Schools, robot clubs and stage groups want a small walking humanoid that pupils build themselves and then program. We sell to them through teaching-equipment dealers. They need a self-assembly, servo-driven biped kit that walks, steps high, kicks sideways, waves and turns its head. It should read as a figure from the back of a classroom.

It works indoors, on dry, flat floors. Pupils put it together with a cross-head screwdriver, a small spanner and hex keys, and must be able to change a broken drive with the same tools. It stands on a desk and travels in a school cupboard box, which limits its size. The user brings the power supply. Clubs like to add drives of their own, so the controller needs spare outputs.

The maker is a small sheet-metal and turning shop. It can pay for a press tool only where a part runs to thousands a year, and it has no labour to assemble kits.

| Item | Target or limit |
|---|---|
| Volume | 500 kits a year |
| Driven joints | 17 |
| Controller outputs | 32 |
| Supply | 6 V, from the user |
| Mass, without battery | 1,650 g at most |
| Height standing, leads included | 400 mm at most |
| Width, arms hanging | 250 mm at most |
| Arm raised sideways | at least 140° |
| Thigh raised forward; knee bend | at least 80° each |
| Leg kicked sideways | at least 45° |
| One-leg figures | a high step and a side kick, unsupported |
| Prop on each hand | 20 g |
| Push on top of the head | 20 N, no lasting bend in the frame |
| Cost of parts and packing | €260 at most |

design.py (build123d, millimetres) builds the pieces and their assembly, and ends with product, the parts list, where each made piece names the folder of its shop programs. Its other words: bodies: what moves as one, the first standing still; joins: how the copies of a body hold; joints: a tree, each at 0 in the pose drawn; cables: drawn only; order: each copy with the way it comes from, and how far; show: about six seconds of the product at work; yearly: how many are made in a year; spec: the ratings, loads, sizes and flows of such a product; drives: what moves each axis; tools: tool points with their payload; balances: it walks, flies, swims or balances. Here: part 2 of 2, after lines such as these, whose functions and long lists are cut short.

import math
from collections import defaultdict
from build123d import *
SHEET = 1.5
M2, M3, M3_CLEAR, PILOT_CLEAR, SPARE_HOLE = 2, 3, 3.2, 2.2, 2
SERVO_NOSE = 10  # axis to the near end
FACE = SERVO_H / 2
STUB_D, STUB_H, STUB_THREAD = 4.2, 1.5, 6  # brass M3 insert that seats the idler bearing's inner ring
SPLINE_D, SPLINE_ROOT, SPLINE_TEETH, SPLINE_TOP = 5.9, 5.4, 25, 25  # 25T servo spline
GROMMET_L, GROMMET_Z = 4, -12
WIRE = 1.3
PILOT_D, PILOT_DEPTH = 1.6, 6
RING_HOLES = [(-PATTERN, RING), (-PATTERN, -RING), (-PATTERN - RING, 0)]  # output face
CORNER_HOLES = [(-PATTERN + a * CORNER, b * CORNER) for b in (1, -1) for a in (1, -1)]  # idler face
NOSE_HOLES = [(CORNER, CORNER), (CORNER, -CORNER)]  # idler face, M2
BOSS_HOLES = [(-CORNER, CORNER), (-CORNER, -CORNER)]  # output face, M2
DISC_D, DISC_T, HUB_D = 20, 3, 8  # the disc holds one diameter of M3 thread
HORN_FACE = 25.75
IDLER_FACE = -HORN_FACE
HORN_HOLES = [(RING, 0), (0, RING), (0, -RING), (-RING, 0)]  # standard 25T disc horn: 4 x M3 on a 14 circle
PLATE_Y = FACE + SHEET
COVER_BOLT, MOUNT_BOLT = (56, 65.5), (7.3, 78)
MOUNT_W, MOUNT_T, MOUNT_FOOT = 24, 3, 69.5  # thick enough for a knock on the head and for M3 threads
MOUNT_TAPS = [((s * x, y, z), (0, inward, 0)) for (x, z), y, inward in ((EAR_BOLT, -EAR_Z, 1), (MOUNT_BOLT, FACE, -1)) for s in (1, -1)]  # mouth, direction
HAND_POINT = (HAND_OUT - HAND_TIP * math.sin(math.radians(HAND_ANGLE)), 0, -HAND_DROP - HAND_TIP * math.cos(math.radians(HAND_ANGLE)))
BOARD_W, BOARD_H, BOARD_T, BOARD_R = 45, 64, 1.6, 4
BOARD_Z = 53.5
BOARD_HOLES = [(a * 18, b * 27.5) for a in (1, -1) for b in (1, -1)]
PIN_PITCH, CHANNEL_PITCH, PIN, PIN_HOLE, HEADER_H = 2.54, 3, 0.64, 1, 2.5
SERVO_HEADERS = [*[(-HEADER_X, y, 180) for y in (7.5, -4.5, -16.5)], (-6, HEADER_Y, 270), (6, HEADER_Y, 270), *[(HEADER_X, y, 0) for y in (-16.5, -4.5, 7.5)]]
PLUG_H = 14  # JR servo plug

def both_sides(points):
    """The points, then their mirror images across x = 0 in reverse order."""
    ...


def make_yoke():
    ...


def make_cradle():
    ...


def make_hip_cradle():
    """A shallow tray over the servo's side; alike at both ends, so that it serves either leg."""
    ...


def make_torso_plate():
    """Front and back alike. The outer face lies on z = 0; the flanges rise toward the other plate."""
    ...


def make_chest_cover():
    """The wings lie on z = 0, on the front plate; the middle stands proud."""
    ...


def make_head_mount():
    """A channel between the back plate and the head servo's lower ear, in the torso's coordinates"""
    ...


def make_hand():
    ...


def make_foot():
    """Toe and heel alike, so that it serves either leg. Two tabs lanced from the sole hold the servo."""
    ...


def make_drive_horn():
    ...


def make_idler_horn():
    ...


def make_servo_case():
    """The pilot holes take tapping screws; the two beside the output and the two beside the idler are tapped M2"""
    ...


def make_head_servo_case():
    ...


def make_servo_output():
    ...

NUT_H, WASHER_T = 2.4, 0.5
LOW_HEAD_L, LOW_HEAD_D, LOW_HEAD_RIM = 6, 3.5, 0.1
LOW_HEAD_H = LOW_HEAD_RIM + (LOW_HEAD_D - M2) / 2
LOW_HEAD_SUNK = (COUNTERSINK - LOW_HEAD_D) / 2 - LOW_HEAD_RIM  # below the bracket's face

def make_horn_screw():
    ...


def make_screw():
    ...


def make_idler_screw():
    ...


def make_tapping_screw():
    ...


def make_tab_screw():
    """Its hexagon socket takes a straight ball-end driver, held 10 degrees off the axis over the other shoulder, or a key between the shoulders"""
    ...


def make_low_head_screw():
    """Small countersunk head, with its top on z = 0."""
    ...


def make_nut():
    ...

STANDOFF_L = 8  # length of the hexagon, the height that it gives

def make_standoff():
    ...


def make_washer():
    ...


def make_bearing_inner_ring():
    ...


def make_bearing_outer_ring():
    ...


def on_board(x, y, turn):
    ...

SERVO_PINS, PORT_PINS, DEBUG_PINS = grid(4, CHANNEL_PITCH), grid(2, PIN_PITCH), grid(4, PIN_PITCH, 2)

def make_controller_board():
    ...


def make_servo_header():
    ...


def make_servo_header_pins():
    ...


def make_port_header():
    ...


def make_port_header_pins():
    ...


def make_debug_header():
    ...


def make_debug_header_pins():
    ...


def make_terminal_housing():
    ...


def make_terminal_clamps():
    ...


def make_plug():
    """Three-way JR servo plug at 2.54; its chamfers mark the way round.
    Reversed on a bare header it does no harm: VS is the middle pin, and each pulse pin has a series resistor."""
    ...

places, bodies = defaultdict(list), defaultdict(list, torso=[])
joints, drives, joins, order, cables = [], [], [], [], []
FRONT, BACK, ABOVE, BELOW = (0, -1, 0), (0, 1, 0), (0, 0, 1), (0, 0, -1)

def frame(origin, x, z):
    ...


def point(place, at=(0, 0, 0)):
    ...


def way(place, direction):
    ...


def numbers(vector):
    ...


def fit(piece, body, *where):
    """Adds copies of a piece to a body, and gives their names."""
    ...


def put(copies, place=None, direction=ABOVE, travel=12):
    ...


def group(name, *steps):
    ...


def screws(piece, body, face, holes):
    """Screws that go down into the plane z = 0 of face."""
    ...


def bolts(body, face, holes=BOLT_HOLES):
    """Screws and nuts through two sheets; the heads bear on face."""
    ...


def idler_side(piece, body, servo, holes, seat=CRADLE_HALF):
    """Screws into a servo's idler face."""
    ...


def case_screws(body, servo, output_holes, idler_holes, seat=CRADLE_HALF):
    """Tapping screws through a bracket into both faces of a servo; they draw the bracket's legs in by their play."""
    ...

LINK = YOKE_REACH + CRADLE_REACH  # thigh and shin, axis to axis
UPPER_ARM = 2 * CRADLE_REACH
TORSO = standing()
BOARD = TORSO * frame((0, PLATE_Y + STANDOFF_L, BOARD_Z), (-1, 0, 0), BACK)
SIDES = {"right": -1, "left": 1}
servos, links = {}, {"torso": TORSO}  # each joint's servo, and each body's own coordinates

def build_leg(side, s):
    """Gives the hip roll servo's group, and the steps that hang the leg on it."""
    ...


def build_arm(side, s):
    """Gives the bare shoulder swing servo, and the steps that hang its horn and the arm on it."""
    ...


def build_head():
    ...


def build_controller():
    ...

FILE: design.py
def build_robot():
    back, front = TORSO * frame((0, PLATE_Y, 0), (1, 0, 0), FRONT), TORSO * frame((0, -PLATE_Y, 0), (-1, 0, 0), BACK)
    cover = TORSO * frame((0, -PLATE_Y, 0), (1, 0, 0), FRONT)
    rear = BOARD * Pos(0, 0, -STANDOFF_L)
    main = [put(fit("Torso plate", "torso", back)), screws("Standoff", "torso", rear, BOARD_HOLES),
            put(fit("Nut", "torso", *[rear * Pos(x, y, -SHEET - NUT_H) for x, y in BOARD_HOLES]), TORSO, FRONT)]
    chest = group("chest", put(fit("Torso plate", "torso", front)), put(fit("Chest cover", "torso", cover), cover), *bolts("torso", cover * Pos(0, 0, SHEET), both_sides([COVER_BOLT])))
    fixing, limbs = [], []
    for side, s in SIDES.items():
        (hip, leg), (swing, arm) = build_leg(side, s), build_arm(side, s)
        flange = servos[f"{side} swing"] * Pos(0, 0, PLATE_Y)
        back_hole, front_hole = RING_HOLES[:2][::-s]
        front_screws, back_screws = case_screws("torso", servos[f"{side} hip roll"], RING_HOLES, CORNER_HOLES[1::2], PLATE_Y)
        main += [put(hip, TORSO, FRONT, 30), back_screws, put(swing, TORSO, FRONT, 30), screws("Tapping screw", "torso", flange, [back_hole])]
        # Six screws clamp a shoulder servo, three through each plate: at stall none bears more than 19 N of shear, against about 60 N of friction
        fixing += [front_screws, screws("Tapping screw", "torso", flange, [front_hole]), screws("Low head screw", "torso", flange * Pos(0, 0, -LOW_HEAD_SUNK), BOSS_HOLES),
                   idler_side("Tab screw", "torso", servos[f"{side} swing"], NOSE_HOLES, FACE + SHEET)]
        limbs += arm + leg
    main += [put(chest, TORSO, FRONT, 30), *fixing, put(build_head(), TORSO, ABOVE, 45),
             screws("Horn screw", "torso", rear * Pos(0, -BOARD_Z, 0), both_sides([MOUNT_BOLT])), *limbs,
             put(build_controller(), BOARD), screws("Screw", "torso", BOARD * Pos(0, 0, BOARD_T), BOARD_HOLES)]
    order.extend(main)


build_robot()

# ---------------------------------------------------------------- leads

def coil(link, x, y, z, radius, advance=-7):
    """One loose turn of slack, which rises at (x, y, z) and swings out behind."""
    return [(link, (x + advance * k / 4, y + radius * (1 - math.cos(k * math.pi / 2)), z + radius * math.sin(k * math.pi / 2))) for k in range(5)]


NOSE_TURN = [(18, 3.5), (15.5, 11), (5, 14.5), (-13, 14)]  # ahead of a servo's axis, and aside: round the case's corner inside the yoke's web, then along the case
LIFT_TURN = [("arm", (-aside, -GROMMET_Z, ahead)) for ahead, aside in NOSE_TURN]
ELBOW_TURN = [("arm", (-aside, -GROMMET_Z, -UPPER_ARM - ahead)) for ahead, aside in NOSE_TURN[:-1]]
KNEE_TURN = [("thigh", (GROMMET_Z, aside, -LINK - ahead)) for ahead, aside in NOSE_TURN]
ANKLE_TURN = [("shin", (GROMMET_Z, aside, -LINK - ahead)) for ahead, aside in NOSE_TURN[:-1]]

# Each lead of the left side: its channel, and its way there as (link, point). The right side mirrors it, counting down from channel 32.
# A lead keeps close to its own case until it is past the furthest swing of that joint's yoke; the hip pitch lead goes over the idler horn.
# The coils pay out what the joints' whole ranges ask
LEADS = {
    "swing": (2, [("torso", (37.5, 9, 121)), ("torso", (37, 28, 116)), ("torso", (34, 50, 84))]),
    "lift": (8, [*LIFT_TURN, ("arm", (-14, 28, -26)), ("torso", (75, 53, 14)), ("torso", (70, 33, -40)), ("torso", (50, 36, -57)), ("torso", (35, 40, -42)), ("torso", (38, 44, 0)),
                 ("torso", (37, 49, 34))]),
    "elbow": (10, [*ELBOW_TURN, ("arm", (-15, 24, -58)), ("arm", (-23, 33, -58)), ("torso", (67, 40, 2)), ("torso", (71, 34, -36)), *coil("torso", 52, 38, -33, 10),
                   ("torso", (42, 48, -10)), ("torso", (33, 54, 22))]),
    "hip roll": (12, [("torso", (54, 18, 3)), ("torso", (62, 36, -2)), ("torso", (77, 38, -46)), ("torso", (68, 42, -70)), ("torso", (48, 52, -68)), ("torso", (33, 53, -35)),
                      ("torso", (28, 56, 12))]),
    "hip pitch": (13, [("hip", (-13.5, -28, -34.5)), ("hip", (-17.5, -27, -26)), ("hip", (-29, -17, -18)), ("hip", (-29, 10, -21)), ("torso", (6, 35, -25)), ("torso", (14, 49, -4))]),
    "knee": (14, [*KNEE_TURN, *coil("thigh", -12, 24, -33, 9), ("torso", (9.5, 54, -20))]),
    "ankle pitch": (15, [*ANKLE_TURN, *coil("shin", -12, 18, -42, 10), ("thigh", (-27, 36, -16)), ("torso", (5.5, 57, -8))]),
    "ankle roll": (16, [("foot", (-21, 13, 4)), ("ankle", (-21, 20, -18)), *coil("shin", -24, 22, -45, 13, -6), ("thigh", (-29.5, 37, -13)), ("torso", (2, 60, -8))]),
}
HEAD_LEAD = (1, [("torso", (0, 19, 138)), ("torso", (2, 30, 130)), ("torso", (13, 50, 92))])
CORES = ("#f07a18 plastic", "#c81e1e plastic", "#4a2418 plastic")  # signal, supply, ground
LOOP = 10  # radius of the turn into a plug
channels = {}


def ribbon(stations, first, last):
    """Three wires side by side through (body, point, direction); they lie along first at one end, and along last at the other."""
    across = [first]
    for (_, _, a), (_, _, b) in zip(stations, stations[1:]):
        across.append(across[-1] - (a + b) * (across[-1].dot(b) / (1 + a.dot(b))))
    twist = across[-1].get_signed_angle(last, stations[-1][2])
    hand = 1 if abs(twist) <= 90 else -1
    twist = (twist + 90) % 180 - 90
    for k, finish in zip((-1, 0, 1), CORES):
        through = []
        for n, ((body, at, heading), side) in enumerate(zip(stations, across)):
            share = min(max((n - 1) / (len(stations) - 3), 0), 1)
            pitch = PIN_PITCH if n == len(stations) - 1 else WIRE
            through.append([body, numbers(at + side.rotate(Axis((0, 0, 0), heading), twist * share) * (hand * k * pitch)), numbers(heading)])
        cables.append({"d": WIRE, "finish": finish, "through": through})


def lead(joint, side, channel, route):
    """A servo's lead from its grommet to its plug on the board; gives the plug."""
    s, servo = SIDES[side], servos[joint]
    channels[joint] = channel if s > 0 else 33 - channel
    header, row = divmod(channels[joint] - 1, 4)
    seat = BOARD * on_board(*SERVO_HEADERS[header]) * Pos(*SERVO_PINS[3 * row + 1], HEADER_H)
    case = next(d["by"][0] for d in drives if d["joint"] == joint)
    spots = [(next(body for body in bodies if case in bodies[body]), point(servo, (SERVO_NOSE + GROMMET_L - 1, 0, GROMMET_Z)))]
    for link, (x, y, z) in route:
        body = link if link == "torso" else f"{side} {link}"
        spots.append((body, point(links[body], (s * x, y, z))))
    mouth, out = point(seat, (0, 0, PLUG_H - 1)), way(seat, ABOVE)
    reach = spots[-1][1] - mouth
    aside = (reach - out * reach.dot(out)).normalized()
    spots += [("torso", mouth + out * (LOOP + 2) + aside * LOOP), ("torso", mouth)]
    runs = [(b[1] - a[1]).normalized() for a, b in zip(spots, spots[1:])]
    headings = [way(servo, (1, 0, 0)), *[(a + b).normalized() for a, b in zip(runs[:-2], runs[1:])], -aside, -out]
    ribbon([(*spot, heading) for spot, heading in zip(spots, headings)], way(servo, ABOVE), way(seat, (1, 0, 0)))
    plug = fit("Plug", "torso", seat)
    joins.append([*plug, f"Servo header pins-{header + 1}", "press"])  # three spring contacts in the plug grip the pins
    return plug


plugs = lead("head", "left", *HEAD_LEAD) + [plug for side in SIDES for joint, wiring in LEADS.items() for plug in lead(f"{side} {joint}", side, *wiring)]
order.append(put(plugs, BOARD))


def figure(seconds, head=0, **sides):
    return {"move": {"head": head, **{f"{side} {joint}": angle for side in SIDES for joint, angle in zip(LEADS, sides[side])}}, "seconds": seconds}


# Before a foot lifts, the standing knee bends and the torso and arm lean out over it. That leaves the standing hip roll
# 0.28 to 0.33 N m to hold, of its rated 0.42, and keeps the legs 10 apart; upright on one leg it would hold 0.5, too much for long.
REST = (0, 0, 0, 0, 0, 0, 0, 0)
LEAN, UNLOAD = (0, 80, -18, 10, -28, 51, -32, -10), (80, 0, 50, -9, -8, -1, 14, 11)
CARRY, STEP = (0, 80, -18, 16, -17, 29, -17, -10), (80, 0, 10, -6, -45, 70, -25, 6)
LEAN_FAR, KICK = (0, 70, -18, 23, -19, 23, -14, -11), (60, 130, -18, -7, -5, 0, 0, 11)
SHIFT = 0.9  # seconds to bring the weight over one foot, or back


def on_one_leg(stands, free, seconds, head, standing, lifted):
    """From rest over one foot, into a figure, and back the same way, so that neither sole slides."""
    poses = [(SHIFT, 0, LEAN, UNLOAD), (seconds, head, standing, lifted), (seconds, 0, LEAN, UNLOAD), (SHIFT, 0, REST, REST)]
    return [figure(time, turn, **{stands: a, free: b}) for time, turn, a, b in poses]


dance = on_one_leg("right", "left", 0.7, 50, CARRY, STEP) + on_one_leg("left", "right", 0.9, -50, LEAN_FAR, KICK)

if __name__ == "__main__":
    def copies(name, piece):
        return [place * piece for place in places[name]]

    assembly = Compound(children=[
        *copies("Torso plate", make_torso_plate()),  # Torso plate
        *copies("Chest cover", make_chest_cover()),  # Chest cover
        *copies("Head mount", make_head_mount()),  # Head mount
        *copies("Yoke", make_yoke()),  # Yoke
        *copies("Cradle", make_cradle()),  # Cradle
        *copies("Hip cradle", make_hip_cradle()),  # Hip cradle
        *copies("Hand", make_hand()),  # Hand
        *copies("Foot", make_foot()),  # Foot
        *copies("Drive horn", make_drive_horn()),  # Drive horn
        *copies("Idler horn", make_idler_horn()),  # Idler horn
        *copies("Controller board", make_controller_board()),  # Controller board
        *copies("Servo case", make_servo_case()),  # Servo case
        *copies("Servo output", make_servo_output()),  # Servo output
        *copies("Head servo case", make_head_servo_case()),  # Head servo case
        *copies("Head servo output", make_servo_output()),  # Head servo output
        *copies("Bearing inner ring", make_bearing_inner_ring()),  # Bearing inner ring
        *copies("Bearing outer ring", make_bearing_outer_ring()),  # Bearing outer ring
        *copies("Horn screw", make_horn_screw()),  # Horn screw
        *copies("Centre screw", make_screw()),  # Centre screw
        *copies("Screw", make_screw()),  # Screw
        *copies("Idler screw", make_idler_screw()),  # Idler screw
        *copies("Tapping screw", make_tapping_screw()),  # Tapping screw
        *copies("Tab screw", make_tab_screw()),  # Tab screw
        *copies("Low head screw", make_low_head_screw()),  # Low head screw
        *copies("Nut", make_nut()),  # Nut
        *copies("Washer", make_washer()),  # Washer
        *copies("Standoff", make_standoff()),  # Standoff
        *copies("Servo header", make_servo_header()),  # Servo header
        *copies("Servo header pins", make_servo_header_pins()),  # Servo header pins
        *copies("Port header", make_port_header()),  # Port header
        *copies("Port header pins", make_port_header_pins()),  # Port header pins
        *copies("Debug header", make_debug_header()),  # Debug header
        *copies("Debug header pins", make_debug_header_pins()),  # Debug header pins
        *copies("Terminal", make_terminal_housing()),  # Terminal
        *copies("Terminal clamps", make_terminal_clamps()),  # Terminal clamps
        *copies("Plug", make_plug()),  # Plug
    ])


def bracket(folder):
    return {"folder": folder, "material": "aluminium 5052-H32", "finish": "aluminium"}


def horn(folder, face, thickness):
    return {"folder": folder, "material": "aluminium 6061-T6", "finish": "aluminium", "threads": [tapped(M3, 0.5, (x, y, face), (x, y, face + thickness)) for x, y in HORN_HOLES]}


def tapped(d, pitch, start, end, male=False):
    return {"male": male, "d": d, "pitch": pitch, "from": list(start), "to": list(end)}


ROBOT_SERVO = "hobby servo SR319, digital, double-ended, metal gears, 180 deg, 6 V, 2 A stall, 1.27 N m"
HEAD_SERVO = "hobby servo standard with ears, digital, metal gears, 180 deg, 6 V, 2 A stall, 1.27 N m"
SERVO_HEADER, PORT_HEADER = "pin header 3x4, 2.54 x 3 mm pitch, straight, 3 A", "yellow six-pin port header, 2.54 mm pitch"
DEBUG_PORT = "yellow eight-pin port header, 2.54 mm pitch"
TERMINAL_BLOCK = "terminal block, 3 poles, pcb 5.08 mm, 1.5 mm2, 300 V, 16 A"
OUTPUT = {"material": "brass", "finish": "brass", "grams": 1.4, "threads": [tapped(M3, 0.5, (0, 0, SPLINE_TOP), (0, 0, SPLINE_TOP - 6.5))]}

product = {
    "name": "17-axis servo biped kit",
    "yearly": 500,
    "pieces": {
        "Torso plate": bracket("torso_plate"),
        "Chest cover": bracket("chest_cover"),
        "Head mount": {**bracket("head_mount"), "threads": [tapped(M3, 0.5, mouth, Vector(mouth) + Vector(inward) * MOUNT_T) for mouth, inward in MOUNT_TAPS]},
        "Yoke": bracket("yoke"),
        "Cradle": bracket("cradle"),
        "Hip cradle": bracket("hip_cradle"),
        "Hand": bracket("hand"),
        "Foot": bracket("foot"),
        "Drive horn": horn("drive_horn", HORN_FACE, -DISC_T),
        "Idler horn": horn("idler_horn", IDLER_FACE, DISC_T),
        "Controller board": {"folder": "controller_board", "material": "FR4", "finish": "#14507a plastic"},
        "Servo case": {"bought": ROBOT_SERVO, "material": "PA6-GF30", "finish": "black plastic", "grams": 62.6,
                       "threads": [tapped(M3, 0.5, (0, 0, -FACE - STUB_H), (0, 0, STUB_THREAD - STUB_H - FACE)),
                                   *[tapped(M2, 0.4, (x, y, s * FACE), (x, y, s * (FACE - PILOT_DEPTH))) for s, holes in ((1, BOSS_HOLES), (-1, NOSE_HOLES)) for x, y in holes]]},
        "Servo output": {"bought": ROBOT_SERVO, **OUTPUT},
        "Head servo case": {"bought": HEAD_SERVO, "material": "PA6-GF30", "finish": "black plastic", "grams": 62.6},
        "Head servo output": {"bought": HEAD_SERVO, **OUTPUT},
        "Bearing inner ring": {"bought": "BEARING 683"},
        "Bearing outer ring": {"bought": "BEARING 683"},
        "Horn screw": {"bought": "ISO7045 M3x5", "finish": "nickel"},
        "Centre screw": {"bought": "ISO7045 M3x6", "finish": "blackened steel"},
        "Screw": {"bought": "ISO7045 M3x6", "finish": "nickel"},
        "Idler screw": {"bought": "ISO7045 M3x8", "finish": "nickel"},
        "Tapping screw": {"bought": "TAPPING 2x6", "finish": "nickel"},
        "Tab screw": {"bought": "ISO4762 M2x6", "finish": "blackened steel"},
        "Low head screw": {"bought": "countersunk screw M2 x 6, small head 3.5, 90 deg, cross recess", "material": "steel", "finish": "nickel", "grams": 0.16,
                           "threads": [tapped(M2, 0.4, (0, 0, -LOW_HEAD_H), (0, 0, -LOW_HEAD_L), male=True)]},
        "Nut": {"bought": "ISO4032 M3", "finish": "zinc steel"},
        "Washer": {"bought": "ISO7089 M3"},
        "Standoff": {"bought": "male-female hexagon standoff M3 x 8 + 6, 5.5 across flats, brass", "material": "brass", "finish": "brass", "grams": 1.78,
                     "threads": [tapped(M3, 0.5, (0, 0, -0.75), (0, 0, -6), male=True), tapped(M3, 0.5, (0, 0, STANDOFF_L), (0, 0, STANDOFF_L - 6))]},
        "Servo header": {"bought": SERVO_HEADER, "material": "PBT-GF30", "finish": "black plastic", "grams": 0.25},
        "Servo header pins": {"bought": SERVO_HEADER, "material": "brass", "finish": "tin", "grams": 0.48},
        "Port header": {"bought": PORT_HEADER, "material": "PBT-GF30", "finish": "#f0c419 plastic", "grams": 0.12},
        "Port header pins": {"bought": PORT_HEADER, "material": "brass", "finish": "gold", "grams": 0.24},
        "Debug header": {"bought": DEBUG_PORT, "material": "PBT-GF30", "finish": "#f0c419 plastic", "grams": 0.16},
        "Debug header pins": {"bought": DEBUG_PORT, "material": "brass", "finish": "gold", "grams": 0.32},
        "Terminal": {"bought": TERMINAL_BLOCK, "material": "PA6", "finish": "#1470d8 plastic", "grams": 0.8},
        "Terminal clamps": {"bought": TERMINAL_BLOCK, "material": "brass", "finish": "tin", "grams": 1.9},
        "Plug": {"bought": "servo plug JR, three ways at 2.54 mm, 3 A, crimped to the servo's lead", "material": "PA6", "finish": "black plastic", "grams": 0.5},
    },
    "bodies": dict(bodies),
    "joins": joins,
    "joints": joints,
    "drives": drives,
    "balances": True,
    # Each servo is held at its drive's fitting pulse while its horn and yoke go on in the drawn pose. Mid-travel then lies at lift 80, hip roll 25,
    #   hip pitch -27.5, knee 40, ankle roll 4 and otherwise 0. The 25 teeth and 4 holes give steps of 3.6 degrees; the controller trims the last 1.8.
    # Every screw and nut on a metal thread gets medium thread lock, which is not drawn
    "order": order,
    # Supply: one rail, 6 V (5 to 7.4 V) from the user's pack or bench supply, on the terminal's VS and GND: 6 A walking, 34 A with all 17 servos stalled.
    #   The kit has no battery or switch. The board's button SW1 cuts all drives while it is pressed, and so does opening the supply.
    # VS, through Q2 (blocks a reversed supply), the breaker's switch Q3 (both 60 A), the 1 milliohm shunt R9 and an inner plane: the middle pins of all 32 channels, 3 A a pin.
    #   The processor reads R9 through U7. It opens Q3 above 15 A r.m.s. over 2.5 s, or at once above 40 A, and closes it again by itself; there is no fuse to change.
    #   So all servos may stall together for 0.5 s, which warms the 16 A terminal by 4 K, and the terminal's lasting load stays within its rating.
    # 3.3 V, 0.1 A, from the regulator U6, which diodes feed from the terminal's VS or VL, or from USB: processor U1, buzzer, the receiver's socket,
    #   and the pulse drivers U2 to U5, with 680 ohm in each channel.
    # The TVS array U8 clamps both USB data lines to ground, under 3 from the socket's pins
    # Each servo holds its own motor driver and potentiometer, and has no brake. Its one lead (orange pulse, red VS, brown GND, 22 AWG) goes to:
    #   left: head 1, swing 2, lift 8, elbow 10, hip roll 12, hip pitch 13, knee 14, ankle pitch 15, ankle roll 16;
    #   right: ankle roll 17, ankle pitch 18, knee 19, hip pitch 20, hip roll 21, elbow 23, lift 25, swing 31.
    # The servos are ordered with leads of 400; only what each way needs is drawn, without the tucked surplus
    "cables": cables,
    "show": dance,
    "tools": [{"on": f"Hand-{k + 1}", "at": numbers(point(place, HAND_POINT)), "payload_kg": 0.02} for k, place in enumerate(places["Hand"])],
    "spec": {"grams": 1650, "volts": 6},
}
